I visited the rental firm today. They hire out games to shopping streets, hotels and school fairs in Japan, and want a one-player, coin-operated claw crane. The player steers a claw over a heap of prizes, drops it once and keeps what it brings back. They would take 300 a year.

The machines go out by van every week, get rolled over thresholds and stand on uneven indoor floors. Two people lift them, so 75 kg at most. The limits are 700 mm deep, 650 mm wide and 1,700 mm high, over anything that sticks out or swivels. Hand controls belong 750 to 1,050 mm above the floor, so that children can play too.

Prizes are boxed, up to an 85 mm cube of 500 g. The field holds 50 N of them, in view from the front and both sides. The claw's centre must cover at least 250 by 250 mm. On busy days they run one game a minute. A prize must not jam on its way out, and a hand in the outlet must not get up to the heap.

Players lean on the controls with 300 N and tug at locked doors and the outlet with 50 N. Somebody will block the moving parts by hand, and nothing may break. The hirer sets the grip strength on site.

Supply is 100 V AC, 120 W at most, through a detachable lead with an IEC C13 connector. It takes 100-yen coins, 22.6 mm across and 1.7 mm thick, and must hold 1,200 of them. Staff who restock prizes must not get at the cash, and whoever empties the cash must not be able to touch live mains terminals. Opening the play area must stop all motion.

# The design

I start with what hangs on the claw. A 500 g prize and a claw of about 0.4 kg make 0.9 × 9.81 = 8.8 N on the hoist. The other loads come from people: 300 N on the controls, 50 N on a lock, and a hand in the way of the carriage.

**Covering a square field**

An arm turning about the middle of the roof would need 250/√2 = 177 mm of reach to cover the corners, and a full turn that twists its cables. I choose two straight axes instead. A bridge runs front to back on two fixed rods, and a trolley runs across it on two more. The bridge travels 297 mm between rubber buffers and the trolley 308 mm between the end plates.

All four rods are 9.5 mm bright steel bar, tapped at the ends. With the trolley at one side, one fixed rod takes about 23 N. As a beam 448 mm long with I = 404 mm⁴ it sags 23 × 448³/(48 × 205,000 × 404) = 0.5 mm, which the wheels can climb.

For the drive I weigh toothed belts against rubber-tyred wheels. A belt keeps position, but passes a blocked carriage's full stall load into the gears. At 0.5 N m stall, the 34:32 gears and the 10 mm rolling radius would give 53 N. An O-ring tyre slips first: the bridge weighs about 3 kg with trolley and claw, half of it on driven wheels, so at a friction of 0.6 it pushes 3 × 9.81/2 × 0.6 = 9 N. The trolley, at about 1.4 kg, gets 4 N. Slip loses position, so the machine homes against limit switches.

The 120 rpm gearmotors give 120 × 32/34 × 2π × 10/60 = 118 mm/s. Shafts are 6.35 mm stainless bar in acetal bushes, which see less than 1 MPa in normal use. Wheels and gears are turned from acetal, and the gears are then hobbed.

**Lifting and gripping**

A one-piece mast would rise by the whole lift, about 230 mm, with only 104 mm between the bridge rods and the roof. The machine would grow some 125 mm taller and more top-heavy. A 2 mm cord needs no such room. It winds on a drum at 12 mm radius, driven by a self-locking worm gearmotor, so the load holds without a brake. The winch is rated at 0.24 N m, or 20 N at the cord, against the 8.8 N needed. At 100 rpm it lifts at 126 mm/s.

A cord goes slack when the claw lands. I use that: it runs under a pulley on a sprung lever, and the lever drops onto the "down" switch. Pins 0.6 mm off the rims keep the slack cord in its grooves. Going up, the claw lifts a brass guide tube against the "up" switch.

A motor could close the claw, but would leave it shut when power fails, and its grip is harder to set. A solenoid's pull follows its current, so two dials set the strength. The plunger carries a spider with three fingers, and links to a collar on the pot shut them over a 14 mm stroke. The coil takes 24²/9 = 64 W, and may do so for only 15 % of the time. Closing, lifting and the longest carry take 0.3 + 1.8 + 2.6 = 4.7 s, or 8 % at one game a minute. The controller lets go after 7 s, and a cut-out in the winding backs it up.

**From the chute to the hand**

An 85 mm cube is 147 mm from corner to corner, and this sizes the whole route. The chute sits at the front left, where the claw homes. The pedestal is narrower than the glazed box, so a slide leads prizes 38 mm inward to the bin.

A hanging flap alone would leave at least 22 mm open behind it when a hand lifts it. A sloped baffle on the bin's rear wall closes that gap: the lifted flap comes up under its edge and shuts the shaft. The narrowest place in the bin is then 153 by 160 mm, between baffle and flap shield.

**A cabinet that lives in a van**

At 300 a year I avoid large moulds. Base, pedestal, panels and roof are laser-cut and folded DC01 sheet, mostly 1.2 to 1.9 mm, welded where pieces stay together, and powder coated. Four posts share one aluminium extrusion with glazing channels and screw ports, and three sills share another. Windows are 5 mm acrylic. Of my own pieces, only the roof's corner caps, 1,200 a year, and a small scoop on one finger are injection moulded.

Four braked castors would hold the machine but not level it. I fit four plain castors and two screw feet under the front corners.

The glazed door gives access to the prizes and the gantry, but not to the cash. Cash, dials, counters and main board lie behind a steel door in the pedestal, whose lock has a key of its own. The mains inlet has its own steel cover there, and the power supply sits above the waist deck, out of the cash collector's reach. A switch behind the glazed door cuts the 24 V to every driver.

Flexible steel conduits hang from the rear post to the bridge and on to the trolley, and a coiled lead goes to the claw. The second conduit is 475 mm long and needs 445 mm at the far stop.

Claw, trolley and bridge are built on the bench. Base, pedestal, bin and waist stack up first, then panels, chute and floor; the gantry goes in between the posts, then panes, door and roof. Keyed plugs let a trolley or claw be changed without soldering.

**What holds, and what I still owe**

- Size: met. Depth is 632 mm, leaving 68 mm for the mains plug; width is 581 mm with the rear castors swung out; height is 1,512 mm.
- Mass: 60 kg is the design figure, and my sum of the groups comes to about 64 kg. Met either way without coins and prizes; to be weighed.
- Controls: met, from 780 mm at the coin return to 925 mm at the top of the joystick.
- Coverage: met, 297 by 308 mm with the part over the chute. Strips about 45 mm wide along the rear and the left, and 30 mm along the right, stay out of the fingers' reach.
- Prize of 500 g: missed for the largest cube. I estimate 20 to 25 N of plunger pull against 18 N needed. A smooth cube is held by friction alone, and its corners, 60 mm from its centre, can foul tips that open to about 55 mm radius. The fingers must open past 60 mm: their shape has to be worked out, and the pull they then need worked out again and tried.
- Jamming: to be tested. There is 6 mm to spare at the baffle. Above it the chute is 180 mm wide, at the cost of a strip of turf. At 160 mm there would be less than 4 mm to spare at the slide and none at the guard's thumb screw, and a cube turned 45° would overlap the chute guard by about 10 mm and have to tip in. At 180 mm there is 13 mm at the slide and 20 mm at the thumb screw, and the turned cube clears the guard by about 10 mm. The turned cube still has no room to spare at the chute's front wall, so its drop must be tried there too.
- Hand in the outlet: the flap shuts the shaft; to be tested with small arms.
- Field load and view: met, with clear panes on three sides. 50 N spread over a 240 mm strip between legs 410 mm apart bends the 5 mm board by about 6 mm, at 2.6 MPa. Acrylic creeps under a standing heap, so the lasting sag has to be worked out, and a leg added at mid-span if it tilts the prizes.
- One game a minute: met, at 8 % coil duty. Lowering, closing, lifting, carrying and letting go take 1.8 + 0.3 + 1.8 + 2.6 + 0.3 = 6.8 s, which leaves 53 s to pay and steer.
- 300 N on the console: to be tested. At one front corner it pulls about 330 N on an upper screw.
- 50 N tug: met at the locks, with 98 MPa in a front door's cam tongue. It starts to bend near 70 N, so a lever would beat it. The flap rod sees 13 MPa.
- Blocked motion: the travel tyres slip and the winch driver limits current; to be tested.
- Power: thin, and to be measured. With the coil, two motors and the board, 81 W at an assumed 88 % efficiency is 92 W, plus 10 W for two LED tubes, which makes 102 W. A motor's start draws 0.55 A more than running, which adds 0.55 × 24/0.88 = 15 W. With two 10 W fluorescent lamps that would be 92 + 15 + 20 = 127 W, before ballast losses. With the LED tubes it is 92 + 15 + 10 = 117 W, as long as the controller starts the motors one at a time, and so it does. At 85 % efficiency it would be 121 W, so the starts have to be measured as well. If they pass 120 W, the motor drivers' limit of 0.85 A must come down.
- Mains connector and coin: met, with a C14 inlet and a 100-yen selector.
- Cash: to be tested. 1,200 coins fill 47 % of the 1.7 litres below the box's hand slots, but loose coins pack badly and fall in a heap.
- Separate access, covered terminals and grip setting: met, with separate keys.
- Door stop: met. I chose a door switch without the usual pull-out service position, which would override the stop.
- Van and thresholds: to be tested. The castors are 65 mm, the feet screw up by about 32 mm, and the bridge's end plates have holes for transport ties.
- Uneven floors: the feet stop the machine rocking and level it front to back. Sideways levelling is missed, as the rear castors have no height setting. With the mass central, a push of about 70 N at the roof can tip the machine back, so it belongs against a wall. Two more screw feet, on arms behind the rear corners, must cure the levelling. The 700 mm depth lets them stand about 300 mm behind the middle, which raises the push only to 64 × 9.81 × 300/1,510 = 125 N: the wall stays necessary, and the arms and any ballast, within 75 kg in all, have to be worked out and tried with a push. I still have to ask the hirer whether every site has a wall.

There is no emergency button, and the conduit bends tightly beside the bridge's clips. Both stay open. I still have to ask the rental firm whether it wants a button, and the conduit's connector must be moved or turned until the bends keep to the conduit maker's smallest radius.

The model below still lacks three changes that I ask for above: fingers that open past 60 mm, the rear feet on their arms, and wider bends for the conduit. I won't release it until all three are in.

design.py (build123d, millimetres) builds the pieces and their assembly, and ends with product, the parts list, where each made piece names the folder of its shop programs. Part 1 of 4:

FILE: design.py
"""Mini Crane alpha: a coin-operated prize crane. +x is the front, -y the player's left."""

from functools import cache
from math import acos, asin, atan2, cos, degrees, hypot, pi, radians, sin, sqrt, tan

from build123d import *


# ---------------------------------------------------------------- sheet and holes
GA20, GA18, GA16, GA14, GA13, GA11, GA10 = 0.91, 1.21, 1.52, 1.9, 2.28, 3.04, 3.42  # steel sheet gauges
BEND_R = 1.5
FOLD = BEND_R + GA16  # what a bend takes of a face
CLEAR_M2, CLEAR_M3, CLEAR_M4, CLEAR_M6 = 2.4, 3.4, 4.5, 6.6
PILOT, CLEAR_ST = 2.7, 3.9  # for 3.5 tapping screws
STANDOFF_D, CLINCH_M3_D, CLINCH_M4_D, CLINCH_M6_D = 4.2, 4.2, 5.4, 8.7
GROMMET_HOLE, GLAND_HOLE = 25, 12.2
NECK_SQUARE = 4.3  # for the neck of an M4 carriage bolt
PLAY, SEAM = 0.2, 0.1

# ---------------------------------------------------------------- base and waist trays
HALF_X, HALF_Y, CORNER_R, BAND = 260, 275, 22, 40
BASE_TOP, WAIST_TOP = 135, 757
BASE_UNDER, WAIST_UNDER = BASE_TOP - GA14, WAIST_TOP - GA16
STIFFENER_X, STIFFENER_BOLT_Y, PEDESTAL_BOLT_Y = 142, 256, 226
CASTOR_TOP, CASTOR_D, CASTOR_TRAIL = 95, 65, 25
CASTORS = [(-203, -233), (-203, 233), (200, -130), (200, 130)]
FOOT_X, FOOT_Y, FOOT_TOP, FOOT_D = 213, 245, 68, 60
WELD_NUT_HOLE = 14.8  # for the centring collar of DIN 929 M12
MAINS_WAY, LEFT_WAY, RIGHT_WAY = (-200, -30), (72, -15), (72, 185)  # grommets in the waist deck

# ---------------------------------------------------------------- pedestal
PED_REAR, PED_FRONT, PED_Y, PED_FLANGE = -258, 222, 237, 20
PED_T, PED_H = GA18, WAIST_UNDER - BASE_TOP
PED_FOLD = BEND_R + PED_T
PED_FACE = PED_FRONT - PED_T  # the front panel lies behind the sides' flanges
PED_INSIDE, PED_BACK = PED_FACE - PED_T, PED_REAR + PED_T
OUTLET_Y, OUTLET_Z, OUTLET_R = (-208, -60), (478, 600), 12
HATCH_Y, HATCH_Z, HATCH_LAP, HATCH_DEPTH = (-10, 180), (160, 670), 12, 10
HATCH_TOP = 702
HATCH_FACE = PED_FACE + HATCH_DEPTH
HINGE_X, HINGE_Y, HINGE_ZS = 226, HATCH_Y[0] - HATCH_LAP - 5.5, (230, 620)
HATCH_LOCK = (160, 430)
HASP_Z, HASP_H, HASP_REACH = 633, 46, 25
INLET, EARTH_STUD, DECK_STUD, WALL_STUD, ROOF_STUD = (0, 230), (-50, 230), (-205, -125), (-229, -95), (-200, -45)
INLET_PITCH, MAINS_D = 40, 6.5
SHROUD, SHROUD_Y, SHROUD_BRIM, SHROUD_PITCH, SHROUD_GLAND = (75, 100, 100), -15, 20, 124, 60  # the cover over inlet and earth stud
BIN_X, BIN_Y, BIN_FLOOR, BIN_TOP = 15, (-214, -54), 350, 750
BIN_SCREWS = [(-42, 430), (-42, 720), (-180, BIN_FLOOR - 12), (-90, BIN_FLOOR - 12)]
FLAP_X, FLAP_Z, FLAP_L, FLAP_ROD_D, FLAP_HOLE, FLAP_HANG = 207, 610, 170, 4, 4.4, 1.9
BAFFLE_REACH, BAFFLE_SLOPE, BAFFLE_Z = 34, 60, 597  # the shaft is 153 by 160; an 85 cube is 147 from corner to corner
SHIELD_AT, SHIELD_L, SHIELD_LEAN = (FLAP_X - 3.5, FLAP_Z + 5.5), 39, 22
CASH_BOX, CASH_BOX_AT = (158, 140, 110), (119, 103)
TRAY_PLAY, TRAY_H = 2, 30
DUCT, DUCT_WALL, DUCT_X, DUCT_L, DUCT_RISE = 31.75, 1.5, 175, 500, 19
DUCT_TURN, DUCT_LEAN = 50, 10.5  # it ends over the middle of the cash box
SERVICE_X, SERVICE_Y, SERVICE_W, SERVICE_FLANGE = 30, 90, 150, 22
SERVICE_PITCH, DIAL_Z, COUNTER_Z, COUNTER_PITCH = 60, 655, 615, 38

# ---------------------------------------------------------------- glazed box
POST_X, POST_Y = HALF_X - 1.5, HALF_Y - 1.5  # outer corner of a post
POST, POST_FIN, POST_R, POST_WALL = 29, 36, 20.5, 1.8
CHANNEL, FIN = (3, 8.8), 1.4  # glazing channel, from the outer face
PORTS, PORT_D = [(24, 5.5), (5.5, 24)], 3.3  # screw ports for M4
POST_SCREW, PLUG_Z = 20, 1352
BODY_X, BODY_Y, OPEN_X, OPEN_Y = POST_X - POST, POST_Y - POST, POST_X - POST_FIN, POST_Y - POST_FIN
PANEL_TOP, PANEL_FLANGE, PANEL_SCREW, PANEL_PITCH = 935, 18, 11.5, 120
TIE_ZS, TIE_FLANGE, TIE_SPACER = (785, 910), 30, 8  # the front panel is screwed to both posts
RIB_W, RIB_DEPTH, RIB_SCREW, RIB_END = 24, 16.5, 13, 4
WALL_X, WALL_FLANGE, WALL_SCREWS = CHANNEL[0] + SEAM - POST_X, 36, [(-228, -160), (-228, 160)]
SILL_H, SILL_FLOOR, SILL_SCREW, SILL_PITCH = 11, 4, 13.5, 300
SILL_TOP = PANEL_TOP + SILL_H
PANE, PANE_FACE, MIRROR, FILM = 5, 3.4, 4, 0.5
PANE_ROOM = 3  # under the roof, for the side panes to grow with heat and damp
HEADER_Z, RIM_Z, ROOF_TOP = 1409, 1497, 1508
ROOF_UNDER = ROOF_TOP - GA18
POST_L = ROOF_UNDER - WAIST_TOP
CAP_H, CAP_WALL = 14, 1.8
DOOR_X, DOOR_Y, DOOR_Z = POST_X - PANE_FACE - PANE / 2, 236, (949, 1494)
PIVOT_Y, PIVOT_W, PIVOT_H, PIVOT_HOLE = 229.5, 36, 20, 5.3
LOCK_Y, LOCK_ZS, LOCK_D, LOCK_LONG, LOCK_SHORT = -215, (1075, 1375), 19, 26, 12
CATCH_X, CATCH_Y, CATCH_PITCH, DOOR_STOP_Z = 242.8, -180, 26, 985
DOOR_SWITCH, DOOR_SWITCH_PITCH, DOOR_PLUNGER = (-125, 1484), 30, 10  # behind the header
DOOR_SWITCH_X = DOOR_X - PANE / 2 - DOOR_PLUNGER
TUBE_XS, TUBE_Z, TUBE_L, TUBE_D = (28, 121), 1489, 330, 25.5  # LED tubes of FL10 size, with G13 caps
HOLDER_T, HOLDER_PITCH, G13_PITCH, G13_PIN, G13_REACH, G13_CLICK = 10, 16, 12.7, 2.4, 7, 0.35
COVER_X, COVER_W, COVER_L, COVER_H, COVER_SCREW = -170, 110, 430, 28, (66, 170)
LAMP_BOX_Y, LAMP_BOX_PITCH, LAMP_WIRE_Y, DOOR_LEAD_Y = 95, 140, 229, -252
LAMP_LEAD_Y, LAMP_LEAD_D, LAMP_TIE = -182, 5, (-52, 1385)

# ---------------------------------------------------------------- playfield
FLOOR_TOP, FLOOR_X, FLOOR_Y = 850, 237, 252
LEDGE_L, LEDGE_W, LEDGE_SCREW, LEDGE_X = 160, 32, 26, 115
DISPLAY_TOP, DISPLAY_T, TURF, LEG_D = 932, 5, 10, 40
LEGS = [(-195, -205), (-195, 205), (5, -205), (200, 222)]  # the corner by the chute rests on the chute's side
CHUTE_X, CHUTE_Y, CHUTE_TOP = (50, 218), -72, 930
CHUTE_MID = sum(CHUTE_X) / 2
CHUTE_SCREWS, CHUTE_FLANGE, SLIDE_LEAN = [(37, -210), (100, -42), (180, -42)], 20, 28
GUARD, GUARD_Z, KNOB_Z, GUARD_LIFT = 4, (870, 1085), 915, 35
BEAM_Y, BEAM_Z, BEAM_PITCH, BEAM_LIFT = -138, 778, 20, 4
SUPPLY_AT, SUPPLY_PITCH = (-120, -140), 78
BOARD_Z, BOARD, BOARD_T, BOARD_INSET, BOARD_LIFT = 490, (170, 120), 1.6, 5, 8  # upright on the service panel
BOARD_HOLES = [(x, s * (BOARD[1] / 2 - BOARD_INSET)) for x in (BOARD_INSET - BOARD[0] / 2, 18, BOARD[0] / 2 - BOARD_INSET) for s in (-1, 1)]
BOARD_FUSES, FUSE_PEG = {"supply": (-64, -30), "counters": (-40, 2), "claw": (10, -15)}, 2.7  # holders for 5 x 20 fuses
BOARD_PLUGS = {"supply": (-62, -52), "gantry": (-10, -52), "beam": (55, -52), "service": (77, -18), "console": (77, 22),
               "coin": (50, 52), "speaker": (32, 52), "door": (-77, -25)}

# ---------------------------------------------------------------- console
CONSOLE_Y, CONSOLE_NOSE, CONSOLE_CHIN, CONSOLE_SLOPE, CONSOLE_L = 105, (370, 855), (350, 758), 15, 114
CONSOLE_TOP = Pos(CONSOLE_NOSE[0], 0, CONSOLE_NOSE[1]) * Rot(0, CONSOLE_SLOPE, 0)
CONSOLE_SCREW_Y, CONSOLE_SCREW_ZS, TOP_SCREW_XS, CONSOLE_WAY = 94, (780, 855), (-95, -20), (0, 800)
STICK, STICK_PITCH, STICK_H, BALL_D = (-55, -48), 44, 40, 35
BUTTON, BUTTON_D = (-32, 52), 28
READOUT, READOUT_PITCH = (-85, 35), 42
SELECTOR, SELECTOR_SCREW = (170, 828), (25, 52)
SPEAKER, SPEAKER_PITCH = (-175, 860), 42

# ---------------------------------------------------------------- gantry
BRIDGE_X, TROLLEY_Y, CLAW_TOP = -35, -143, 1299
ROD_D, SHAFT_D = 9.525, 6.35  # bright bar, 3/8 and 1/4 inch
RAIL_Y, RAIL_Z, RAIL_END = 235, 1430, 224
BUFFER_X, BUFFER_T, BUFFER_D, STOP_L, STOP_D = 198, 8, 26, 16, 25
ROD_X, ROD_Z = 37, 1398
WHEEL_D, WHEEL_W, WHEEL_GAP, TREAD_D, HUB_D, HUB_L = 26, 14, 10, 18, 19, 8
TYRE_BORE, TYRE_CORD, TYRE_SEAT = 15, 2.5, 3
TYRE_R = TYRE_BORE / 2 + TYRE_CORD
RIDE = ROD_D / 2 + TYRE_R  # from a rod's centre up to the axle
BUSH_D, BUSH_L, BUSH_BORE, BUSH_FLANGE_D, BUSH_FLANGE = 8, 3.5, 6.5, 12, 1
PLATE_Y = RAIL_Y - WHEEL_W / 2 - HUB_L - PLAY - BUSH_FLANGE  # outer face of an end plate
PLATE_IN = PLATE_Y - GA11
PLATE_X, PLATE_Z, STRIP_W = 57.5, (-29, 76), 11  # heights from the bridge rods
SHAFT_Z = RAIL_Z - ROD_Z + RIDE
KEEPER_D, KEEPER_L, KEEPER_GAP = 6, 17, 0.8
KEEPER_Z = RAIL_Z - ROD_Z - ROD_D / 2 - KEEPER_GAP - KEEPER_D / 2
CLIP_X, CLIP_Z, CLIP_DROP, CLIP_LIFT, CONDUIT_D = 25, -16, 10, 6.7, 11
STRIP_SCREWS = [(52, -18), (52, 8)]
MODULE, GEAR_Z, PINION_Z, GEAR_W, GEAR_HUB, PINION_HUB, BACKLASH = 1, 34, 32, 6, 11, 7, 0.15
CENTRES = MODULE * (GEAR_Z + PINION_Z) / 2
MOTOR_SHAFT_D, MOTOR_FLAT, MOTOR_OFFSET, MOTOR_BOSS = 6, 2.5, 7, 12  # 37 mm gearmotor
MOTOR_HOLES = [(15.5 * cos(radians(a)) - MOTOR_OFFSET, 15.5 * sin(radians(a))) for a in (90, 210, 330)]
PINION_GAP = 6.7  # from the motor's face to the pinion
MESH_ANGLE = 14
BRIDGE_PINION = (ROD_X - CENTRES * cos(radians(MESH_ANGLE)), SHAFT_Z + CENTRES * sin(radians(MESH_ANGLE)))
MOTOR_STAND, MOTOR_POSTS = 25, [(-24, 42), (-24, 70), (24, 71)]
FLAT, FLAT_L = 2.7, 6.35  # seats of the set screws on shafts and axles
SWITCH_PITCH, SWITCH_T, SWITCH_REACH = 9.5, 6.4, 12.5  # subminiature microswitch
SWITCH_PRESS = 3  # its leaf trips 1 to 2.5 in; every motion meets a hard stop at this travel
WHEEL_REACH = ROD_X + sqrt((WHEEL_D / 2) ** 2 - (RIDE - sqrt(BUFFER_D ** 2 - WHEEL_GAP ** 2) / 2) ** 2)  # where the flanges meet a buffer
BRIDGE_END = BUFFER_X - WHEEL_REACH  # travel each way from the middle
BRIDGE_SWITCH = (WHEEL_REACH + SWITCH_PRESS - SWITCH_REACH, 26)

# ---------------------------------------------------------------- trolley: x, y, z from the middle between the bridge rods
FACE_REAR, FRAME_Y, FRAME_Z, FRAME_LEG = -3, 55, (-76, 26.5), 5
FACE = FACE_REAR + GA16
BUMPER_Y = 61.5  # the frame's tabs meet the end plates
TROLLEY_END = PLATE_IN - BUMPER_Y
LEG_REAR = -(ROD_X - WHEEL_W / 2 - PLAY - BUSH_FLANGE)
AXLE_Y = 33
AXLE_L, SHAFT_L = 2 * (ROD_X + WHEEL_W / 2 + HUB_L), 2 * RAIL_Y + WHEEL_W
HOOD_X, HOOD_TOP, HOOD_SCREWS = (-53, 29), -ROD_D / 2 - KEEPER_GAP, [(-8.5, -58), (-8.5, -14)]
CORD_D, CORD_X, PULLEY_R = 2, 11, 8
DRUM, DRUM_R, DRUM_FLANGE_D, DRUM_W, DRUM_CHEEK = (-35.5, -58), 12, 30, 12, 2.5
WORM_HOLES = [(x, y) for x in (-9, 24) for y in (-9, 9)]  # worm gearmotor
PULLEY_D, PULLEY_L, PULLEY_X, GROOVE_W = 19, 11.5, 4.3, 3
LEVER_PIVOT, LEVER_ARM, LEVER_TAIL, LEVER_X, LEVER_HALF, LEVER_BOSS = (-45, -24), 28, 15, 1.1, 3.5, 5.5
LEVER_PULLEY = (LEVER_PIVOT[0] + LEVER_ARM, LEVER_PIVOT[1])
LEVER_STOP = (-32, LEVER_PIVOT[1] + LEVER_HALF + STANDOFF_D / 2)
SPRING_POST = (LEVER_PULLEY[0], LEVER_PIVOT[1] + LEVER_TAIL)
TOP_PULLEY = (LEVER_PULLEY[0] + 2 * PULLEY_R, 6)
CORD_Y = TOP_PULLEY[0] + PULLEY_R
THRUST_D, THRUST_T = 9, 1  # washers behind the lever and the top pulley
CORD_PIN_L, CORD_PIN_GAP = 22, 0.6  # a pin close to each rim keeps the slack cord in its groove
GUIDE_D, GUIDE_L, GUIDE_HEAD_D, GUIDE_HEAD, GUIDE_CLIP = 6.3, 16, 19, 1.5, 1.5
GUIDE_Z = FRAME_Z[0] + BUSH_L  # the head rests on the bush
LEAF_GAP = 0.5  # from the lever and the guide to their switches
GUIDE_LIFT, LEVER_DROP = LEAF_GAP + SWITCH_PRESS, degrees(asin((LEAF_GAP + SWITCH_PRESS) / LEVER_ARM))
GUIDE_STOP = (3, GUIDE_Z + GUIDE_HEAD + GUIDE_LIFT + 2.75)  # the head of an M3 screw
DOWN_SWITCH, UP_SWITCH = (-8, LEVER_PIVOT[1] - LEVER_BOSS - LEAF_GAP - SWITCH_REACH), (16, GUIDE_Z + GUIDE_HEAD + LEAF_GAP + SWITCH_REACH)
END_SWITCH = (-16, BUMPER_Y + SWITCH_PRESS - SWITCH_REACH)
HOLDER_AT, PLUG_DROP, PLUG_L, PLUG_T, PLUG_BAND, PLUG_WIDTHS = (-2.5, -9), 19, 25, 11, 5, (22, 7)  # mated plugs of 12 and 2 poles, in two rows at 3 mm pitch
LEAD_WAY, LEAD_HOLE = (-6, -62), 7.5
CONDUIT_WAY, COIL_WAY, HARNESS_D, COIL_LEAD_D = (-22, -8), (-14, 14), 7, 3.5
CONDUIT_GLAND_L, COIL_GLAND_L = 14, 22
# Springs: wire, outside diameter, active coils, free length, fitted length
LEVER_SPRING = (0.55, 5, 20, 15, LEVER_ARM - 3 - STANDOFF_D / 2)  # 1.7 N on the switch, 2.2 N against the cord's 7.5
GUIDE_SPRING = (0.5, 8.5, 4, 13, GUIDE_L - BUSH_L - BUSH_FLANGE - GUIDE_CLIP - 0.7)

# ---------------------------------------------------------------- claw: radius and height from the top of its cap
POT_D, POT_L, POT_BORE, POT_FLOOR, LID_T, SPIGOT_Z = 30, 61, 26.5, 6, 1.5, -10
NIPPLE_D, NIPPLE_H, LID_SCREW_Z, COIL_LEAD_Z, COIL_LEAD_HOLE = 6, 8, -6, -6.5, 6.5
LEAD_POCKET = (8, 4.2)  # in the lid, for the tail of the cord grip
PLUNGER_D, PLUNGER_TOP, SPRING_BORE, SPRING_FLOOR = 16, -28, 6.5, -42
NECK_D, STROKE = 13.9, 14
CONE_D, CONE_BASE, CONE_H, AIR_GAP = 11, 14, 13, 1  # the slim cone enters the pole just where the fingers meet a large prize
POLE_Z = PLUNGER_TOP + STROKE + AIR_GAP
NECK_HOLE, WASHER_T = 15.5, 1  # a brass bush keeps the plunger off the pot's steel floor
PLUNGER_SEAT = POT_FLOOR + WASHER_T - POT_L
PLUNGER_SPRING = (0.4, 6, 14, 38, POLE_Z - SPRING_FLOOR)
SPIDER_TOP, SPIDER_H, SPIDER_W, SPIDER_R, SLOT_W, SLOT_R = -POT_L - STROKE, 14, 8, 14.5, 2.6, 6
COLLAR_D, COLLAR_H, LUG_W = 36, 8, 4
HEEL, KNUCKLE, SHOULDER, KNEE = (10.5, -84), (26, -75), (26, -30), (37, -71)  # three pivots and the finger's crest
FINGER_W, SHIN_L, SHIN_SLOPE, TIP_SCREWS = 7, 28, 50, (3.5, 10.5)
SHIN = Pos(KNEE[0], 0, KNEE[1]) * Rot(0, SHIN_SLOPE, 0) * Pos(SHIN_L, 0, 0)  # the finger's end, x along it
TIP_BENDS, TIP_LEGS, TIP_W, TIP_T, SPOON_W = (28, 26), (6, 18.5, 15), 5, GA16, 9
SCOOP_L, SCOOP_W, SCOOP_T = 37, 30, 1.5
SLEEVE_L, SLEEVE_T = 10, 0.7
FINGER_ANGLES = (-20, 100, 220)
LINK_Y = GA13 / 2 + PLAY


# ================================================================ features
def outline(*corners):
    """A sketch through corners (x, y); a third number rounds that corner."""
    with BuildSketch() as sketch:
        Polygon(*[c[:2] for c in corners], align=None)
        for c in corners:
            if len(c) > 2 and c[2]:
                fillet(sketch.vertices().sort_by_distance((c[0], c[1], 0))[0], c[2])
    return sketch.sketch


def rect(x0, x1, y0, y1, r=0):
    return outline((x0, y0, r), (x1, y0, r), (x1, y1, r), (x0, y1, r))


def slot(a, b, width):
    with BuildSketch() as sketch:
        SlotCenterPoint(((a[0] + b[0]) / 2, (a[1] + b[1]) / 2), b, width)
    return sketch.sketch


def folded(t, *line, r=BEND_R):
    """The section of a folded sheet: the line runs along one face, and the metal lies to its left."""
    ways = [Vector(b[0] - a[0], b[1] - a[1]).normalized() for a, b in zip(line, line[1:])]
    near, far = [], []
    for p, a, b in zip(line, [ways[0], *ways], [*ways, ways[-1]]):
        turn, reach = a.cross(b).Z, t / (1 + a.dot(b))
        near.append((*p, 0 if abs(turn) < 1e-9 else r + t * (turn > 0)))
        far.append((p[0] - (a.Y + b.Y) * reach, p[1] + (a.X + b.X) * reach, 0 if abs(turn) < 1e-9 else r + t * (turn < 0)))
    return outline(*near, *far[::-1])


def prism(axis, sketch, start, end, mode=Mode.ADD, frame=Location()):
    """Extrudes a sketch along x (drawn in y, z), y (drawn in x, z) or z (drawn in x, y)."""
    plane = {"x": Plane.YZ.offset(start), "y": Plane.XZ.offset(-start), "z": Plane.XY.offset(start)}[axis]
    way = Plane(frame * plane.location).z_dir * (-1 if axis == "y" else 1)
    extrude(frame * plane.location * sketch, amount=abs(end - start), dir=way * (1 if end > start else -1), mode=mode)


def pocket(axis, sketch, start, end, frame=Location()):
    prism(axis, sketch, start, end, Mode.SUBTRACT, frame)


def circles(d, spots):
    with BuildSketch() as sketch:
        with Locations(*spots):
            Circle(d / 2)
    return sketch.sketch


def holes(axis, d, spots, start, end, frame=Location()):
    pocket(axis, circles(d, spots), start, end, frame)


def squares(side, spots):
    with BuildSketch() as sketch:
        with Locations(*spots):
            Rectangle(side, side)
    return sketch.sketch


def pins(axis, d, spots, start, end):
    prism(axis, circles(d, spots), start, end)


def turned(*profile, mode=Mode.ADD, frame=Location()):
    """Revolves corners (radius, z) about z."""
    revolve(frame * Plane.XZ.location * outline(*profile), Axis.Z.located(frame), mode=mode)


def bored(profile, d, edge=0.3):
    """Revolves an outside profile round a bore with a lead-in at each end."""
    top, bottom = profile[0][1], profile[-1][1]
    turned((d / 2, top - edge), (d / 2 + edge, top), *profile, (d / 2 + edge, bottom), (d / 2, bottom + edge))


def blind(d, mouth, depth, way=-1, frame=Location()):
    """A drilled hole on the z axis, with the drill's point."""
    floor = mouth + way * depth
    turned((0, mouth), (d / 2, mouth), (d / 2, floor), (0, floor + way * 0.3 * d), mode=Mode.SUBTRACT, frame=frame)


def polygon(across_flats, sides=6):
    with BuildSketch() as sketch:
        RegularPolygon(across_flats / 2, sides, major_radius=False)
    return sketch.sketch


def pair(centre, pitch, upright=False):
    return [(centre[0], centre[1] + s * pitch / 2) if upright else (centre[0] + s * pitch / 2, centre[1]) for s in (-1, 1)]


def corners(x, y, centre=(0, 0)):
    return [(centre[0] + i * x, centre[1] + j * y) for i in (-1, 1) for j in (-1, 1)]


def polar(r, angle, centre=(0, 0)):
    return centre[0] + r * cos(radians(angle)), centre[1] + r * sin(radians(angle))


def spot(frame, x=0, y=0, z=0):
    return tuple((frame * Pos(x, y, z)).position)


MIDDLE = [(0, 0)]
POST_CORNERS = [Pos(-POST_X, -POST_Y), Pos(POST_X, -POST_Y) * Rot(0, 0, 90), Pos(POST_X, POST_Y) * Rot(0, 0, 180), Pos(-POST_X, POST_Y) * Rot(0, 0, 270)]
PORT_SPOTS = [spot(corner, *port)[:2] for corner in POST_CORNERS for port in PORTS]
PANEL_SPOTS = [*corners(PANEL_PITCH, POST_Y - PANEL_SCREW), *pair((POST_X - PANEL_SCREW, 0), 2 * PANEL_PITCH, True)]
FLOOR_SCREWS = [*((x, s * (POST_Y - GA16 - LEDGE_SCREW)) for x, s in ((-LEDGE_X, -1), (-LEDGE_X, 1), (LEDGE_X, 1))), (CHUTE_X[0] + 10, BIN_Y[1] - 8)]
SERVICE_SCREWS = pair((SERVICE_X - 12, SERVICE_Y), 90, True)
HOLDER_SPOTS = [(x, s * (TUBE_L + HOLDER_T + 1) / 2) for x in TUBE_XS for s in (-1, 1)]
FITTING_SCREWS = [*(p for at in HOLDER_SPOTS for p in pair(at, HOLDER_PITCH)), *pair((CATCH_X, CATCH_Y), CATCH_PITCH, True), *pair((COVER_X, LAMP_BOX_Y), LAMP_BOX_PITCH, True)]
SWITCH_BRACKET_SCREWS = pair((DOOR_SWITCH_X - 11, DOOR_SWITCH[0]), DOOR_SWITCH_PITCH, True)
SHROUD_STUDS = pair((SHROUD_Y, INLET[1]), SHROUD_PITCH)
BOARD_SPOTS = [(SERVICE_Y + y, BOARD_Z - x) for x, y in BOARD_HOLES]
CONSOLE_SCREWS = [p for z in CONSOLE_SCREW_ZS for p in pair((0, z), 2 * CONSOLE_SCREW_Y)]
TOP_BOLTS = [p for x in TOP_SCREW_XS for p in pair((x, 0), 2 * CONSOLE_SCREW_Y, True)]
DUCT_HOLE = Pos(DUCT_X, SELECTOR[0]) * Rot(0, 0, DUCT_TURN)


# ================================================================ base and waist
def make_skirt_half():
    with BuildPart() as part:
        line = [(-HALF_X, -SEAM), (-HALF_X, -HALF_Y), (HALF_X, -HALF_Y), (HALF_X, -SEAM)]
        prism("z", folded(GA16, *line, r=CORNER_R - GA16), -BAND, 0)
    return part.part


def deck_outline():
    inset = GA16 + SEAM
    return rect(inset - HALF_X, HALF_X - inset, inset - HALF_Y, HALF_Y - inset, CORNER_R - inset)


def make_base_deck():
    with BuildPart() as part:
        prism("z", deck_outline(), -GA14, 0)
        holes("z", CLEAR_M6, corners(STIFFENER_X, STIFFENER_BOLT_Y) + corners(STIFFENER_X, PEDESTAL_BOLT_Y), -GA14, 0)
        holes("z", CLEAR_ST, SERVICE_SCREWS, -GA14, 0)
    return part.part


def make_stiffener():
    half, leg, end = 20, 25, STIFFENER_BOLT_Y + 12
    with BuildPart() as part:
        prism("y", folded(GA16, (half, -leg), (half, 0), (-half, 0), (-half, -leg)), -end, end)
        holes("z", CLEAR_M6, pair((0, 0), 2 * STIFFENER_BOLT_Y, True) + pair((0, 0), 2 * PEDESTAL_BOLT_Y, True), -GA16, 0)
    return part.part


def stem_bracket(length, outer, inner, height):
    with BuildPart() as part:
        prism("x", folded(GA10, (-outer, height), (-outer, 0), (inner, 0), (inner, height), r=3), -length / 2, length / 2)
        holes("z", WELD_NUT_HOLE, MIDDLE, 0, GA10)
    return part.part


def make_castor_bracket():
    return stem_bracket(50, 25, 25, BASE_UNDER - CASTOR_TOP)


def make_foot_bracket():
    return stem_bracket(55, 23, 57, BASE_UNDER - FOOT_TOP)


def make_waist_deck():
    side, lean = DUCT / 2 + SEAM, radians(DUCT_LEAN)
    reach = side / cos(lean) + GA16 / 2 * tan(lean)
    with BuildPart() as part:
        prism("z", deck_outline(), -GA16, 0)
        pocket("z", rect(*CHUTE_X, *BIN_Y, 3), -GA16, 0)
        pocket("z", rect(-reach, reach, -side, side), -GA16, 0, DUCT_HOLE)
        holes("z", CLEAR_M6, corners(STIFFENER_X, PEDESTAL_BOLT_Y), -GA16, 0)
        holes("z", CLEAR_M4, PORT_SPOTS, -GA16, 0)
        holes("z", CLEAR_ST, PANEL_SPOTS + SERVICE_SCREWS, -GA16, 0)
        holes("z", PILOT, CHUTE_SCREWS + WALL_SCREWS, -GA16, 0)
        holes("z", CLEAR_M3, pair(SUPPLY_AT, SUPPLY_PITCH), -GA16, 0)
        holes("z", GROMMET_HOLE, [MAINS_WAY, LEFT_WAY, RIGHT_WAY], -GA16, 0)
        holes("z", 4, [DECK_STUD], -GA16, 0)
    return part.part


# ================================================================ pedestal
def make_pedestal_side():
    top, f = PED_H / 2, PED_FLANGE
    with BuildPart() as part:
        prism("z", folded(PED_T, (PED_REAR, f), (PED_REAR, 0), (PED_FRONT, 0), (PED_FRONT, f)), PED_FOLD - top, top - PED_FOLD)
        prism("x", folded(PED_T, (f, top), (0, top), (0, -top), (f, -top)), PED_REAR + PED_FOLD, PED_FRONT - PED_FOLD)
        holes("z", CLINCH_M6_D, pair((0, PED_Y - PEDESTAL_BOLT_Y), 2 * STIFFENER_X), -top, top)
    return part.part


def pedestal_end(way):
    """A wall that laps behind the sides' flanges, with its own flanges toward way."""
    line = [(way * PED_FLANGE, WAIST_UNDER), (0, WAIST_UNDER), (0, BASE_TOP), (way * PED_FLANGE, BASE_TOP)][::way]
    prism("y", folded(PED_T, *line), PED_FLANGE + 2 - PED_Y, PED_Y - PED_FLANGE - 2)
    prism("x", rect(4 - PED_Y, PED_Y - 4, BASE_TOP + PED_FOLD, WAIST_UNDER - PED_FOLD), 0, way * PED_T)


def make_pedestal_back():
    with BuildPart() as part:
        pedestal_end(1)
        pocket("x", rect(INLET[0] - 14, INLET[0] + 14, INLET[1] - 24, INLET[1] + 24, 2), 0, PED_T)
        holes("x", PILOT, pair(INLET, INLET_PITCH), 0, PED_T)
        holes("x", 4, [EARTH_STUD, *SHROUD_STUDS], 0, PED_T)
    return part.part


def make_inlet_cover():  # it shuts the live terminals away from the cash compartment
    deep, y, z, fold = SHROUD[0], SHROUD[1] / 2, SHROUD[2] / 2, BEND_R + GA18
    wall, brim = y - GA18, y + SHROUD_BRIM
    with BuildPart() as part:
        prism("z", folded(GA18, (0, brim), (0, wall), (deep - GA18, wall), (deep - GA18, -wall), (0, -wall), (0, -brim)), fold - z, z - fold)
        prism("y", folded(GA18, (0.5, -z), (deep, -z), (deep, z), (0.5, z)), fold - y, y - fold)
        holes("x", CLEAR_M4, pair((0, 0), SHROUD_PITCH), 0, GA18)
        holes("z", GLAND_HOLE, [(SHROUD_GLAND, INLET[0] - SHROUD_Y)], z - GA18, z)
    return part.part


def make_pedestal_front():
    with BuildPart() as part:
        pedestal_end(-1)
        pocket("x", rect(-PED_Y, BIN_Y[1] + 2, WAIST_UNDER - PED_FOLD, WAIST_UNDER), -PED_FLANGE, 0)  # the top flange stops short of the prize shaft
        pocket("x", rect(*OUTLET_Y, *OUTLET_Z, OUTLET_R), -PED_T, 0)
        pocket("x", rect(*HATCH_Y, *HATCH_Z, 6), -PED_T, 0)
        holes("x", CLEAR_ST, BIN_SCREWS, -PED_T, 0)
    return part.part


def lock_hole(centre):
    """The 19 mm hole with two flats of a cam lock."""
    with BuildSketch() as sketch:
        with Locations(centre):
            Circle(LOCK_D / 2 + 0.15)
            Rectangle(16.3, 2 * LOCK_D, mode=Mode.INTERSECT)
    return sketch.sketch


def make_service_door():
    y0, y1, z0, z1, back = HATCH_Y[0] - HATCH_LAP, HATCH_Y[1] + HATCH_LAP, HATCH_Z[0] - HATCH_LAP, HATCH_TOP, -HATCH_DEPTH
    with BuildPart() as part:
        prism("z", folded(PED_T, (back, y0), (0, y0), (0, y1), (back, y1)), z0 + PED_FOLD, z1 - PED_FOLD)
        prism("y", folded(PED_T, (back, z0), (0, z0), (0, z1), (back, z1)), y0 + PED_FOLD, y1 - PED_FOLD)
        pocket("x", lock_hole(HATCH_LOCK), -PED_T, 0)
    return part.part


def make_hasp_lug():
    with BuildPart() as part:
        prism("y", outline((0, -HASP_H / 2), (HASP_REACH, -HASP_H / 2, 4), (HASP_REACH, HASP_H / 2, 4), (0, HASP_H / 2)), 0, GA14)
        pocket("y", slot((14, 0), (17, 0), 9), 0, GA14)
        holes("y", 4.5, pair((15, 0), 28, True), 0, GA14)
    return part.part


def make_cam_tongue():
    with BuildPart() as part:
        prism("z", slot((0, 0), (30, 0), 16), 0, GA11)
        pocket("z", rect(-3.1, 3.1, -3.1, 3.1), 0, GA11)
    return part.part


def make_bin_wall():  # rear and right wall of the prize bin
    with BuildPart() as part:
        line = [(BIN_X, BIN_Y[0]), (BIN_X, BIN_Y[1]), (PED_INSIDE, BIN_Y[1]), (PED_INSIDE, BIN_Y[1] + 20)]
        prism("z", folded(GA18, *line), BIN_FLOOR + SEAM, BIN_TOP)
        pocket("x", outline((BIN_Y[0], BIN_FLOOR), (BIN_Y[0] + 2, BIN_FLOOR), (BIN_Y[0], BIN_FLOOR + 2)), BIN_X - GA18, BIN_X)
        holes("x", PILOT, BIN_SCREWS[:2], PED_INSIDE - GA18, PED_INSIDE)
        holes("y", FLAP_HOLE, [(FLAP_X, FLAP_Z)], BIN_Y[1], BIN_Y[1] + GA18)
    return part.part


def make_bin_floor():  # floor and left wall of the prize bin
    fold, right = BEND_R + GA18, BIN_Y[1] + GA18
    with BuildPart() as part:
        prism("x", folded(GA18, (right, BIN_FLOOR), (BIN_Y[0] - SEAM, BIN_FLOOR), (BIN_Y[0] - SEAM, BIN_TOP)), BIN_X - GA18, PED_INSIDE - fold)
        prism("y", folded(GA18, (PED_INSIDE, BIN_FLOOR - 20), (PED_INSIDE, BIN_FLOOR), (FLAP_X, BIN_FLOOR)), BIN_Y[0] + 6, BIN_Y[1] - 2)
        holes("x", PILOT, BIN_SCREWS[2:], PED_INSIDE - GA18, PED_INSIDE)
        holes("y", FLAP_HOLE, [(FLAP_X, FLAP_Z)], BIN_Y[0] - 2, BIN_Y[0])
    return part.part


def make_baffle():  # it stands behind the chute's rear wall; the lifted flap meets it and shuts the shaft
    with BuildPart() as part:
        rise = BAFFLE_REACH * tan(radians(BAFFLE_SLOPE))
        prism("y", folded(GA18, (0, rise + 22), (0, rise), (BAFFLE_REACH, 0)), BIN_Y[0] + 3, BIN_Y[1] - 3)
    return part.part


def make_flap_shield():  # it turns falling prizes away from the flap's curl
    with BuildPart() as part:
        prism("x", rect(BIN_Y[0], BIN_Y[1] - SEAM, 0, SHIELD_L), 0, GA18)
    return part.part


def make_flap():  # hemmed where the hand meets it
    inner, half, hem = FLAP_ROD_D / 2 + PLAY, (BIN_Y[1] - BIN_Y[0]) / 2 - 1, 0.65
    outer, foot = inner + GA18, hem + GA18 - FLAP_L
    with BuildSketch() as section:
        Circle(outer)
        Circle(inner, mode=Mode.SUBTRACT)
        Rectangle(outer, outer, align=(Align.MAX, Align.MAX), mode=Mode.SUBTRACT)
        with Locations((-outer - hem, foot)):
            Circle(hem + GA18)
            Circle(hem, mode=Mode.SUBTRACT)
            Rectangle(2 * hem, outer, align=(Align.CENTER, Align.MIN), mode=Mode.SUBTRACT)
        add(rect(-outer, -inner, foot, 0))
        add(rect(-outer - 2 * hem - GA18, -outer - 2 * hem, foot, foot + 5))
    with BuildPart() as part:
        prism("y", section.sketch, -half, half)
    return part.part


CLIP_GROOVE = (3.2, 0.7)
FLAP_CLIP = (BIN_Y[1] - BIN_Y[0]) / 2 + GA18 + 0.7  # inner flank of each groove


def make_flap_rod():
    r, end, root, far = FLAP_ROD_D / 2, FLAP_CLIP + 2, CLIP_GROOVE[0] / 2, FLAP_CLIP + CLIP_GROOVE[1]
    half = [(r, FLAP_CLIP), (root, FLAP_CLIP), (root, far), (r, far), (r, end - 0.3), (r - 0.3, end), (0, end)]
    with BuildPart() as part:
        turned(*half, *[(x, -z) for x, z in half[::-1]])
    return part.part


def make_cash_box():
    x, y, h, fold = CASH_BOX[0] / 2, CASH_BOX[1] / 2, CASH_BOX[2], BEND_R + GA20
    with BuildPart() as part:
        prism("y", folded(GA20, (-x, h), (-x, 0), (x, 0), (x, h)), fold - y, y - fold)
        prism("x", folded(GA20, (-y, h), (-y, 0), (y, 0), (y, h)), fold - x, x - fold)
        for s in (-1, 1):  # the corners close to less than a coin's thickness
            prism("x", rect(-y, y, fold, h), s * (x - GA20), s * x)
            prism("y", rect(GA20 + 0.5 - x, x - GA20 - 0.5, fold, h), s * (y - GA20), s * y)
        pocket("x", slot((-25, h - 20), (25, h - 20), 18), -x, x)
    return part.part


def make_cash_tray():  # two guides and a back stop set the box under the duct
    x, y, fold = CASH_BOX[0] / 2 + TRAY_PLAY + GA18, CASH_BOX[1] / 2 + TRAY_PLAY + GA18, BEND_R + GA18
    with BuildPart() as part:
        prism("x", folded(GA18, (-y, TRAY_H), (-y, 0), (y, 0), (y, TRAY_H)), fold - x, CASH_BOX[0] / 2)
        prism("y", folded(GA18, (-x, TRAY_H), (-x, 0), (0, 0)), fold - y, y - fold)
    return part.part


def make_coin_duct():
    out, inside = DUCT / 2, DUCT / 2 - DUCT_WALL
    with BuildPart() as part:
        prism("z", rect(-out, out, -out, out), DUCT_RISE - DUCT_L, DUCT_RISE)
        pocket("z", rect(-inside, inside, -inside, inside), DUCT_RISE - DUCT_L, DUCT_RISE)
    return part.part


def make_service_panel():  # it stands between the decks, and shows dials, counters and main board to the service door
    back, y0, y1, fold = -SERVICE_FLANGE, SERVICE_Y - SERVICE_W / 2, SERVICE_Y + SERVICE_W / 2, BEND_R + GA18
    with BuildPart() as part:
        prism("y", folded(GA18, (back, BASE_TOP), (0, BASE_TOP), (0, WAIST_UNDER), (back, WAIST_UNDER)), y0 + fold, y1 - fold)
        prism("z", folded(GA18, (back / 2, y0), (0, y0), (0, y1), (back / 2, y1)), BASE_TOP + fold, WAIST_UNDER - fold)
        holes("z", PILOT, [(x - SERVICE_X, y) for x, y in SERVICE_SCREWS], BASE_TOP, WAIST_UNDER)
        holes("x", 7.3, pair((SERVICE_Y, DIAL_Z), SERVICE_PITCH), -GA18, 0)
        holes("x", STANDOFF_D, BOARD_SPOTS, -GA18, 0)
        for y, z in pair((SERVICE_Y, COUNTER_Z), SERVICE_PITCH):
            pocket("x", rect(y - 15.3, y + 15.3, z - 10.3, z + 10.3), -GA18, 0)
            holes("x", PILOT, pair((y, z), COUNTER_PITCH), -GA18, 0)
    return part.part


# ================================================================ glazed box
def post_section():
    web, centre = 3.5, (POST_R, POST_R)
    with BuildSketch() as section:
        add(outline((0, 0, POST_R), (POST, 0), (POST, POST), (0, POST)))
        add(outline((POST_WALL, POST_WALL, POST_R - POST_WALL), (POST - web, POST_WALL), (POST - web, POST - web, 1), (POST_WALL, POST - web)), mode=Mode.SUBTRACT)
        (u, v), boss = PORTS[0], 3.6
        add(outline((u - boss, 1), (POST - 1, 1), (POST - 1, v + boss), (u - boss, v + boss, boss - 0.5)))
        add(outline((1, u - boss), (v + boss, u - boss, boss - 0.5), (v + boss, POST - 1), (1, POST - 1)))
        add(circles(PORT_D, PORTS), mode=Mode.SUBTRACT)
        for start in (CHANNEL[0] - FIN, CHANNEL[1]):
            add(rect(POST, POST_FIN, start, start + FIN))
            add(rect(start, start + FIN, POST, POST_FIN))
        add(circles(1.6, [polar(POST_R + 0.45, 180 + 15 * k, centre) for k in range(7)]), mode=Mode.SUBTRACT)  # grooves
    return section.sketch


POST_TAP = 12
POST_PILOTS = [*((axis, z - WAIST_TOP) for axis in "xy" for z in (RAIL_Z, *TIE_ZS)), ("x", PLUG_Z - WAIST_TOP), ("x", DOOR_STOP_Z - WAIST_TOP)]


def make_post():
    with BuildPart() as part:
        prism("z", post_section(), 0, POST_L)
        holes("z", 4, PORTS, 0, POST_TAP)
        holes("z", 4, PORTS, POST_L - POST_TAP, POST_L)
        for axis, z in POST_PILOTS:
            holes(axis, PILOT, [(POST_SCREW, z)], POST - 5, POST)
    return part.part


def trim_section():
    start, step, ribs, centre = 188, 74 / 12, 6, (POST_R, POST_R)
    with BuildSketch() as section:
        with BuildLine():
            inside = CenterArc(centre, POST_R, start, 2 * ribs * step)
            Polyline(inside @ 0, *[polar(POST_R + (1.6 if k % 2 else 1.1), start + k * step, centre) for k in range(2 * ribs + 1)], inside @ 1)
        make_face()
    return section.sketch


TRIM_L = ROOF_TOP + CAP_WALL - CAP_H - WAIST_TOP - 0.3


def make_trim():
    with BuildPart() as part:
        prism("z", trim_section(), 0, TRIM_L)
    return part.part


def lower_panel(half):
    """The web with its top and bottom flanges, which pass between the posts' fins."""
    h, f = PANEL_TOP - WAIST_TOP, PANEL_FLANGE
    prism("x", folded(GA16, (f, h), (0, h), (0, 0), (f, 0)), -half, half)
    holes("z", PILOT, pair((0, PANEL_SCREW), 2 * PANEL_PITCH), 0, GA16)
    holes("z", CLEAR_M3, pair((0, SILL_SCREW), SILL_PITCH), h - GA16, h)


def make_side_panel():
    with BuildPart() as part:
        lower_panel(OPEN_X - 0.5)
        prism("y", rect(0.5 - BODY_X, BODY_X - 0.5, FOLD, PANEL_TOP - WAIST_TOP - FOLD), 0, GA16)  # it covers the fins
    return part.part


TIE_Y = BODY_Y - TIE_SPACER


def make_front_panel():
    selector, speaker, way = ((y, z - WAIST_TOP) for y, z in (SELECTOR, SPEAKER, CONSOLE_WAY))
    with BuildPart() as part:
        lower_panel(TIE_Y - FOLD)
        prism("z", folded(GA16, (-TIE_Y, TIE_FLANGE), (-TIE_Y, 0), (TIE_Y, 0), (TIE_Y, TIE_FLANGE)), FOLD, PANEL_TOP - WAIST_TOP - FOLD)
        holes("x", CLEAR_ST, [(POST_SCREW, z - WAIST_TOP) for z in TIE_ZS], -TIE_Y, TIE_Y)
        pocket("y", rect(selector[0] - 19, selector[0] + 19, selector[1] - 50, selector[1] + 50, 2), 0, GA16)
        holes("y", CLEAR_M4, corners(*SELECTOR_SCREW, selector), 0, GA16)
        holes("y", CLEAR_ST, [(y, z - WAIST_TOP) for y, z in CONSOLE_SCREWS], 0, GA16)
        holes("y", GROMMET_HOLE, [way], 0, GA16)
        holes("y", CLEAR_M3, corners(SPEAKER_PITCH / 2, SPEAKER_PITCH / 2, speaker), 0, GA16)
        holes("y", 3.5, [speaker, *(polar(r, 360 * k / n, speaker) for r, n in ((8, 6), (16, 12)) for k in range(n))], 0, GA16)
    return part.part


def make_panel_rib():  # it takes the console's screws, and leads their pull to the panel's flanges
    with BuildPart() as part:
        prism("z", folded(GA16, (-RIB_SCREW, RIB_DEPTH), (-RIB_SCREW, 0), (RIB_W - RIB_SCREW, 0)), WAIST_TOP + RIB_END, PANEL_TOP - RIB_END)
        holes("y", CLEAR_ST, [(0, z) for z in CONSOLE_SCREW_ZS], 0, GA16)
    return part.part


def sill_section():
    (a, b), floor = CHANNEL, SILL_FLOOR
    return outline((a - FIN, 0), (PANEL_FLANGE, 0), (PANEL_FLANGE, floor), (b + FIN, floor, 0.5), (b + FIN, SILL_H), (b, SILL_H),
                   (b, floor), (a, floor), (a, SILL_H), (a - FIN, SILL_H))


def sill(opening):
    prism("x", sill_section(), 0.5 - opening, opening - 0.5)
    holes("z", 3, pair((0, SILL_SCREW), SILL_PITCH), 0, SILL_H)


def make_side_sill():
    with BuildPart() as part:
        sill(OPEN_X)
    return part.part


def make_front_sill():
    with BuildPart() as part:
        sill(OPEN_Y)
        holes("z", PIVOT_HOLE, [(PIVOT_Y, POST_X - DOOR_X)], 0, SILL_H)
    return part.part


def make_ledge():
    with BuildPart() as part:
        prism("x", folded(GA18, (LEDGE_W, 0), (0, 0), (0, -22)), -LEDGE_L / 2, LEDGE_L / 2)
        holes("z", PILOT, [(0, LEDGE_SCREW)], -GA18, 0)
    return part.part


def make_rear_wall():  # its foot is screwed to the deck and carries an earth stud
    with BuildPart() as part:
        prism("y", folded(GA18, (0, WALL_FLANGE), (0, 0), (WALL_FLANGE, 0)), 0.5 - OPEN_Y, OPEN_Y - 0.5)
        prism("x", rect(0.5 - BODY_Y, BODY_Y - 0.5, BEND_R + GA18, POST_L - 0.5), 0, GA18)
        holes("z", CLEAR_ST, [(x - WALL_X, y) for x, y in WALL_SCREWS], 0, GA18)
        holes("z", 4, [(WALL_STUD[0] - WALL_X, WALL_STUD[1])], 0, GA18)
    return part.part


def make_mirror():
    with BuildPart() as part:
        prism("x", rect(1 - BODY_Y, BODY_Y - 1, 0, RIM_Z - DISPLAY_TOP), 0, MIRROR)
    return part.part


PANE_Z = PANEL_TOP + SILL_FLOOR


def make_side_pane():
    with BuildPart() as part:
        prism("y", rect(1 - BODY_X, BODY_X - 1, 0, ROOF_UNDER - PANE_ROOM - PANE_Z), 0, PANE)
    return part.part


def make_door_pane():
    with BuildPart() as part:
        prism("x", outline((-DOOR_Y, DOOR_Z[0], 2), (DOOR_Y, DOOR_Z[0]), (DOOR_Y, DOOR_Z[1]), (-DOOR_Y, DOOR_Z[1], 2)), -PANE / 2, PANE / 2)
        for z in LOCK_ZS:
            pocket("x", lock_hole((LOCK_Y, z)), -PANE, PANE)
    return part.part


def make_door_stop():  # it backs the door's lower corner
    reach = POST_SCREW - CHANNEL[1] - FIN - SEAM
    with BuildPart() as part:
        prism("z", folded(GA16, (-8, 0), (reach, 0), (reach, 20)), -20, 20)
        holes("y", CLEAR_ST, MIDDLE, 0, GA16)
    return part.part

def make_switch_bracket():  # it hangs under the roof and holds the door switch
    y, z, half = *DOOR_SWITCH, DOOR_SWITCH_PITCH / 2 + 8
    with BuildPart() as part:
        prism("y", folded(GA16, (GA16, z - 8), (GA16, ROOF_UNDER), (-19, ROOF_UNDER)), y - half, y + half)
        holes("z", PILOT, [(a - DOOR_SWITCH_X, b) for a, b in SWITCH_BRACKET_SCREWS], ROOF_UNDER - GA16, ROOF_UNDER)
        holes("x", 8, [DOOR_SWITCH], 0, GA16)
        holes("x", 3, pair(DOOR_SWITCH, DOOR_SWITCH_PITCH), 0, GA16)
    return part.part


def make_side_header():
    with BuildPart() as part:
        prism("y", rect(0.3 - OPEN_X, OPEN_X - 0.3, 0, RIM_Z + 3 - HEADER_Z), -FILM, 0)
    return part.part


def make_front_header():
    top, y = DOOR_Z[1] - HEADER_Z, DOOR_Y - PIVOT_W - 1
    with BuildPart() as part:
        prism("x", outline((-DOOR_Y, 0), (DOOR_Y, 0), (DOOR_Y, top - PIVOT_H), (y, top - PIVOT_H), (y, top), (-DOOR_Y, top, 2)), 0, FILM)
    return part.part


def make_roof():
    x, y, rim, fold = POST_X + GA18, POST_Y + GA18, RIM_Z - ROOF_TOP, BEND_R + GA18
    with BuildPart() as part:
        prism("z", rect(fold - x, x - fold, fold - y, y - fold, POST_R - BEND_R), -GA18, 0)
        prism("x", folded(GA18, (y, rim), (y, 0), (-y, 0), (-y, rim)), 0.5 - BODY_X, BODY_X - 0.5)
        prism("y", folded(GA18, (x, rim), (x, 0), (-x, 0), (-x, rim)), 0.5 - BODY_Y, BODY_Y - 0.5)
        holes("z", CLEAR_M4, PORT_SPOTS, -GA18, 0)
        holes("z", PIVOT_HOLE, [(DOOR_X, PIVOT_Y)], -GA18, 0)
        holes("z", 4, [ROOF_STUD], -GA18, 0)
        holes("z", CLEAR_M3, FITTING_SCREWS, -GA18, 0)
        holes("z", CLEAR_ST, corners(*COVER_SCREW, (COVER_X, 0)) + SWITCH_BRACKET_SCREWS, -GA18, 0)
    return part.part


def cap_envelope():
    """The outside of a corner cap, with 1 degree of draft; z = 0 is the roof's top."""
    out = -CAP_WALL - 0.4
    with BuildPart() as part:
        extrude(Plane.XY.offset(CAP_WALL - CAP_H) * outline((out, out, POST_R - out), (POST, out, 1.5), (POST, POST, 3), (out, POST, 1.5)), amount=CAP_H, taper=1)
        fillet(part.edges().group_by(Axis.Z)[-1], 1)
    return part.part


def cap_hollow():
    with BuildPart() as part:
        extrude(Plane.XY.offset(CAP_WALL - CAP_H) * outline((-0.4, -0.4, POST_R + 0.4), (2 * POST, -0.4), (2 * POST, 2 * POST), (-0.4, 2 * POST)), amount=CAP_H - CAP_WALL, taper=1)
        fillet(part.edges().group_by(Axis.Z)[-1], 0.5)
    return part.part


def make_corner_cap():
    envelope, hollow = cap_envelope(), cap_hollow()
    with BuildPart() as part:
        add(envelope)
        add(hollow, mode=Mode.SUBTRACT)
        holes("z", CLEAR_M4, PORTS, 0, CAP_WALL)
    return part.part


def make_lamp_cover():
    half, brim = COVER_W / 2, COVER_W / 2 + 20
    with BuildSketch() as vents:
        with GridLocations(33, 54, 3, 8):
            SlotOverall(24, 5, rotation=90)
    with BuildPart() as part:
        prism("y", folded(GA20, (brim, 0), (half - GA20, 0), (half - GA20, GA20 - COVER_H), (GA20 - half, GA20 - COVER_H), (GA20 - half, 0), (-brim, 0)), -COVER_L / 2, COVER_L / 2)
        pocket("z", vents.sketch, -COVER_H, GA20 - COVER_H)
        holes("z", PILOT, corners(*COVER_SCREW), -GA20, 0)
        holes("x", GLAND_HOLE, [(0, -COVER_H / 2)], -half, GA20 - half)
    return part.part


# ================================================================ playfield
def field_outline(rear, selector=()):
    """Floor, board and turf: cut round the posts, the front panel's flange and the chute."""
    x, y, cx, cy, tie = BODY_X - 1.5, BODY_Y - 1.5, CHUTE_X[0] - 4, CHUTE_Y + 4, TIE_Y - 7
    return outline((rear, -y), (-x, -y), (-x, -FLOOR_Y), (cx, -FLOOR_Y, 3), (cx, cy, 5), (FLOOR_X, cy, 3), *selector,
                   (FLOOR_X, tie), (x - 1, tie), (x - 1, FLOOR_Y), (-x, FLOOR_Y), (-x, y), (rear, y))


def make_play_floor():
    y = SELECTOR[0]
    with BuildPart() as part:
        prism("z", field_outline(-FLOOR_X, [(FLOOR_X, y - 22), (152, y - 22, 3), (152, y + 22, 3), (FLOOR_X, y + 22)]), -GA18, 0)
        holes("z", CLEAR_ST, FLOOR_SCREWS, -GA18, 0)
    return part.part


def make_display_board():
    with BuildPart() as part:
        prism("z", field_outline(-FLOOR_X - 3), -DISPLAY_T, 0)
    return part.part


LEG_L, LEG_WALL = DISPLAY_TOP - DISPLAY_T - FLOOR_TOP, 3


def make_display_leg():
    with BuildPart() as part:
        pins("z", LEG_D, MIDDLE, 0, LEG_L)
        holes("z", LEG_D - 2 * LEG_WALL, MIDDLE, 0, LEG_L)
    return part.part


def make_turf():
    with BuildPart() as part:
        prism("z", field_outline(-FLOOR_X - 3), 0, TURF)
    return part.part


CHUTE_H, CHUTE_STEP = CHUTE_TOP - WAIST_TOP, FLOOR_TOP - GA18 - WAIST_TOP  # under the play floor the chute widens to the bin's side


def chute_end(x, left):
    """A wall across the chute, with the holes for a beam sensor."""
    beam, upper, lower, step = (BEAM_Y, BEAM_Z - WAIST_TOP), CHUTE_Y + 3, BIN_Y[1] + 4, CHUTE_STEP - 0.5
    prism("x", outline((left, FOLD), (lower, FOLD), (lower, step), (upper, step, 1), (upper, CHUTE_H - FOLD), (left, CHUTE_H - FOLD)), x, x + GA16)
    holes("x", 6, [beam], x, x + GA16)
    holes("x", STANDOFF_D, pair(beam, BEAM_PITCH), x, x + GA16)


def make_chute_wall():  # the rear and the left wall
    x0, x1 = CHUTE_X
    with BuildPart() as part:
        prism("z", folded(GA16, (x1 - SEAM, -FLOOR_Y), (x0, -FLOOR_Y), (x0, CHUTE_FLANGE - FLOOR_Y)), FOLD, CHUTE_H - FOLD)
        prism("y", folded(GA16, (x0 - CHUTE_FLANGE, 0), (x0, 0), (x0, FOLD + 1)), CHUTE_FLANGE - FLOOR_Y, BIN_Y[1])
        chute_end(x0 - GA16, CHUTE_FLANGE - FLOOR_Y)
        holes("z", CLEAR_ST, CHUTE_SCREWS[:1], 0, GA16)
    return part.part


def make_chute_front():  # its flange covers the gap to the front panel
    x = CHUTE_X[1]
    with BuildPart() as part:
        chute_end(x, -FLOOR_Y - GA16 - 2)
        prism("y", folded(GA16, (FLOOR_X, CHUTE_H), (x, CHUTE_H), (x, CHUTE_H - FOLD - 1)), 7 - TIE_Y, CHUTE_Y - 6)
    return part.part


def make_chute_side():  # its step carries the play floor, and its top flange the display board
    y, wide, step, top = CHUTE_Y, BIN_Y[1], CHUTE_STEP - GA16, DISPLAY_TOP - DISPLAY_T - WAIST_TOP
    with BuildPart() as part:
        prism("x", folded(GA16, (y + CHUTE_FLANGE, top), (y, top), (y, step), (wide, step), (wide, 0), (wide + CHUTE_FLANGE, 0)), CHUTE_X[0] + SEAM, CHUTE_X[1] - SEAM)
        holes("z", CLEAR_ST, CHUTE_SCREWS[1:], 0, GA16)
        holes("z", PILOT, FLOOR_SCREWS[3:], step, CHUTE_STEP)
        holes("z", 9, FLOOR_SCREWS[3:], top - GA16, top)  # lets the floor's screw and the driver through
        holes("y", CLINCH_M4_D, [(CHUTE_MID, KNOB_Z - WAIST_TOP)], y, y + GA16)
    return part.part


def make_chute_slide():  # from the left wall to the hole in the deck
    lean = radians(SLIDE_LEAN)
    with BuildPart() as part:
        prism("y", rect(CHUTE_X[0] + SEAM, CHUTE_X[1] - SEAM, 0, (FLOOR_Y + BIN_Y[0] - GA16 * cos(lean) - 1) / sin(lean)), -GA16, 0)
    return part.part


def make_chute_guard():
    x, y, (z0, z1), step = CHUTE_X[0], CHUTE_Y, GUARD_Z, SILL_TOP + 1
    with BuildPart() as part:
        prism("z", folded(GUARD, (245, y), (x, y), (x, -262), r=GUARD), z0, z1)
        pocket("y", rect(CHUTE_X[1] - 4, 250, z0, step), y - GUARD, y)
        pocket("x", rect(-270, -232, z0, step), x, x + GUARD)
        pocket("y", slot((CHUTE_MID, KNOB_Z), (CHUTE_MID, KNOB_Z - GUARD_LIFT), CLEAR_M4), y - GUARD, y)
    return part.part


# ================================================================ console
def under_top(x, depth):
    """A point in x, z that lies x along the console's top and depth under it."""
    return spot(CONSOLE_TOP, x, 0, -depth)[::2]


CONSOLE_LIP = under_top(-1, GA16 + 0.8)


def make_console_front():
    with BuildPart() as part:
        prism("y", folded(GA16, (POST_X + 0.5, CONSOLE_CHIN[1]), CONSOLE_CHIN, CONSOLE_LIP), -CONSOLE_Y, CONSOLE_Y)
    return part.part
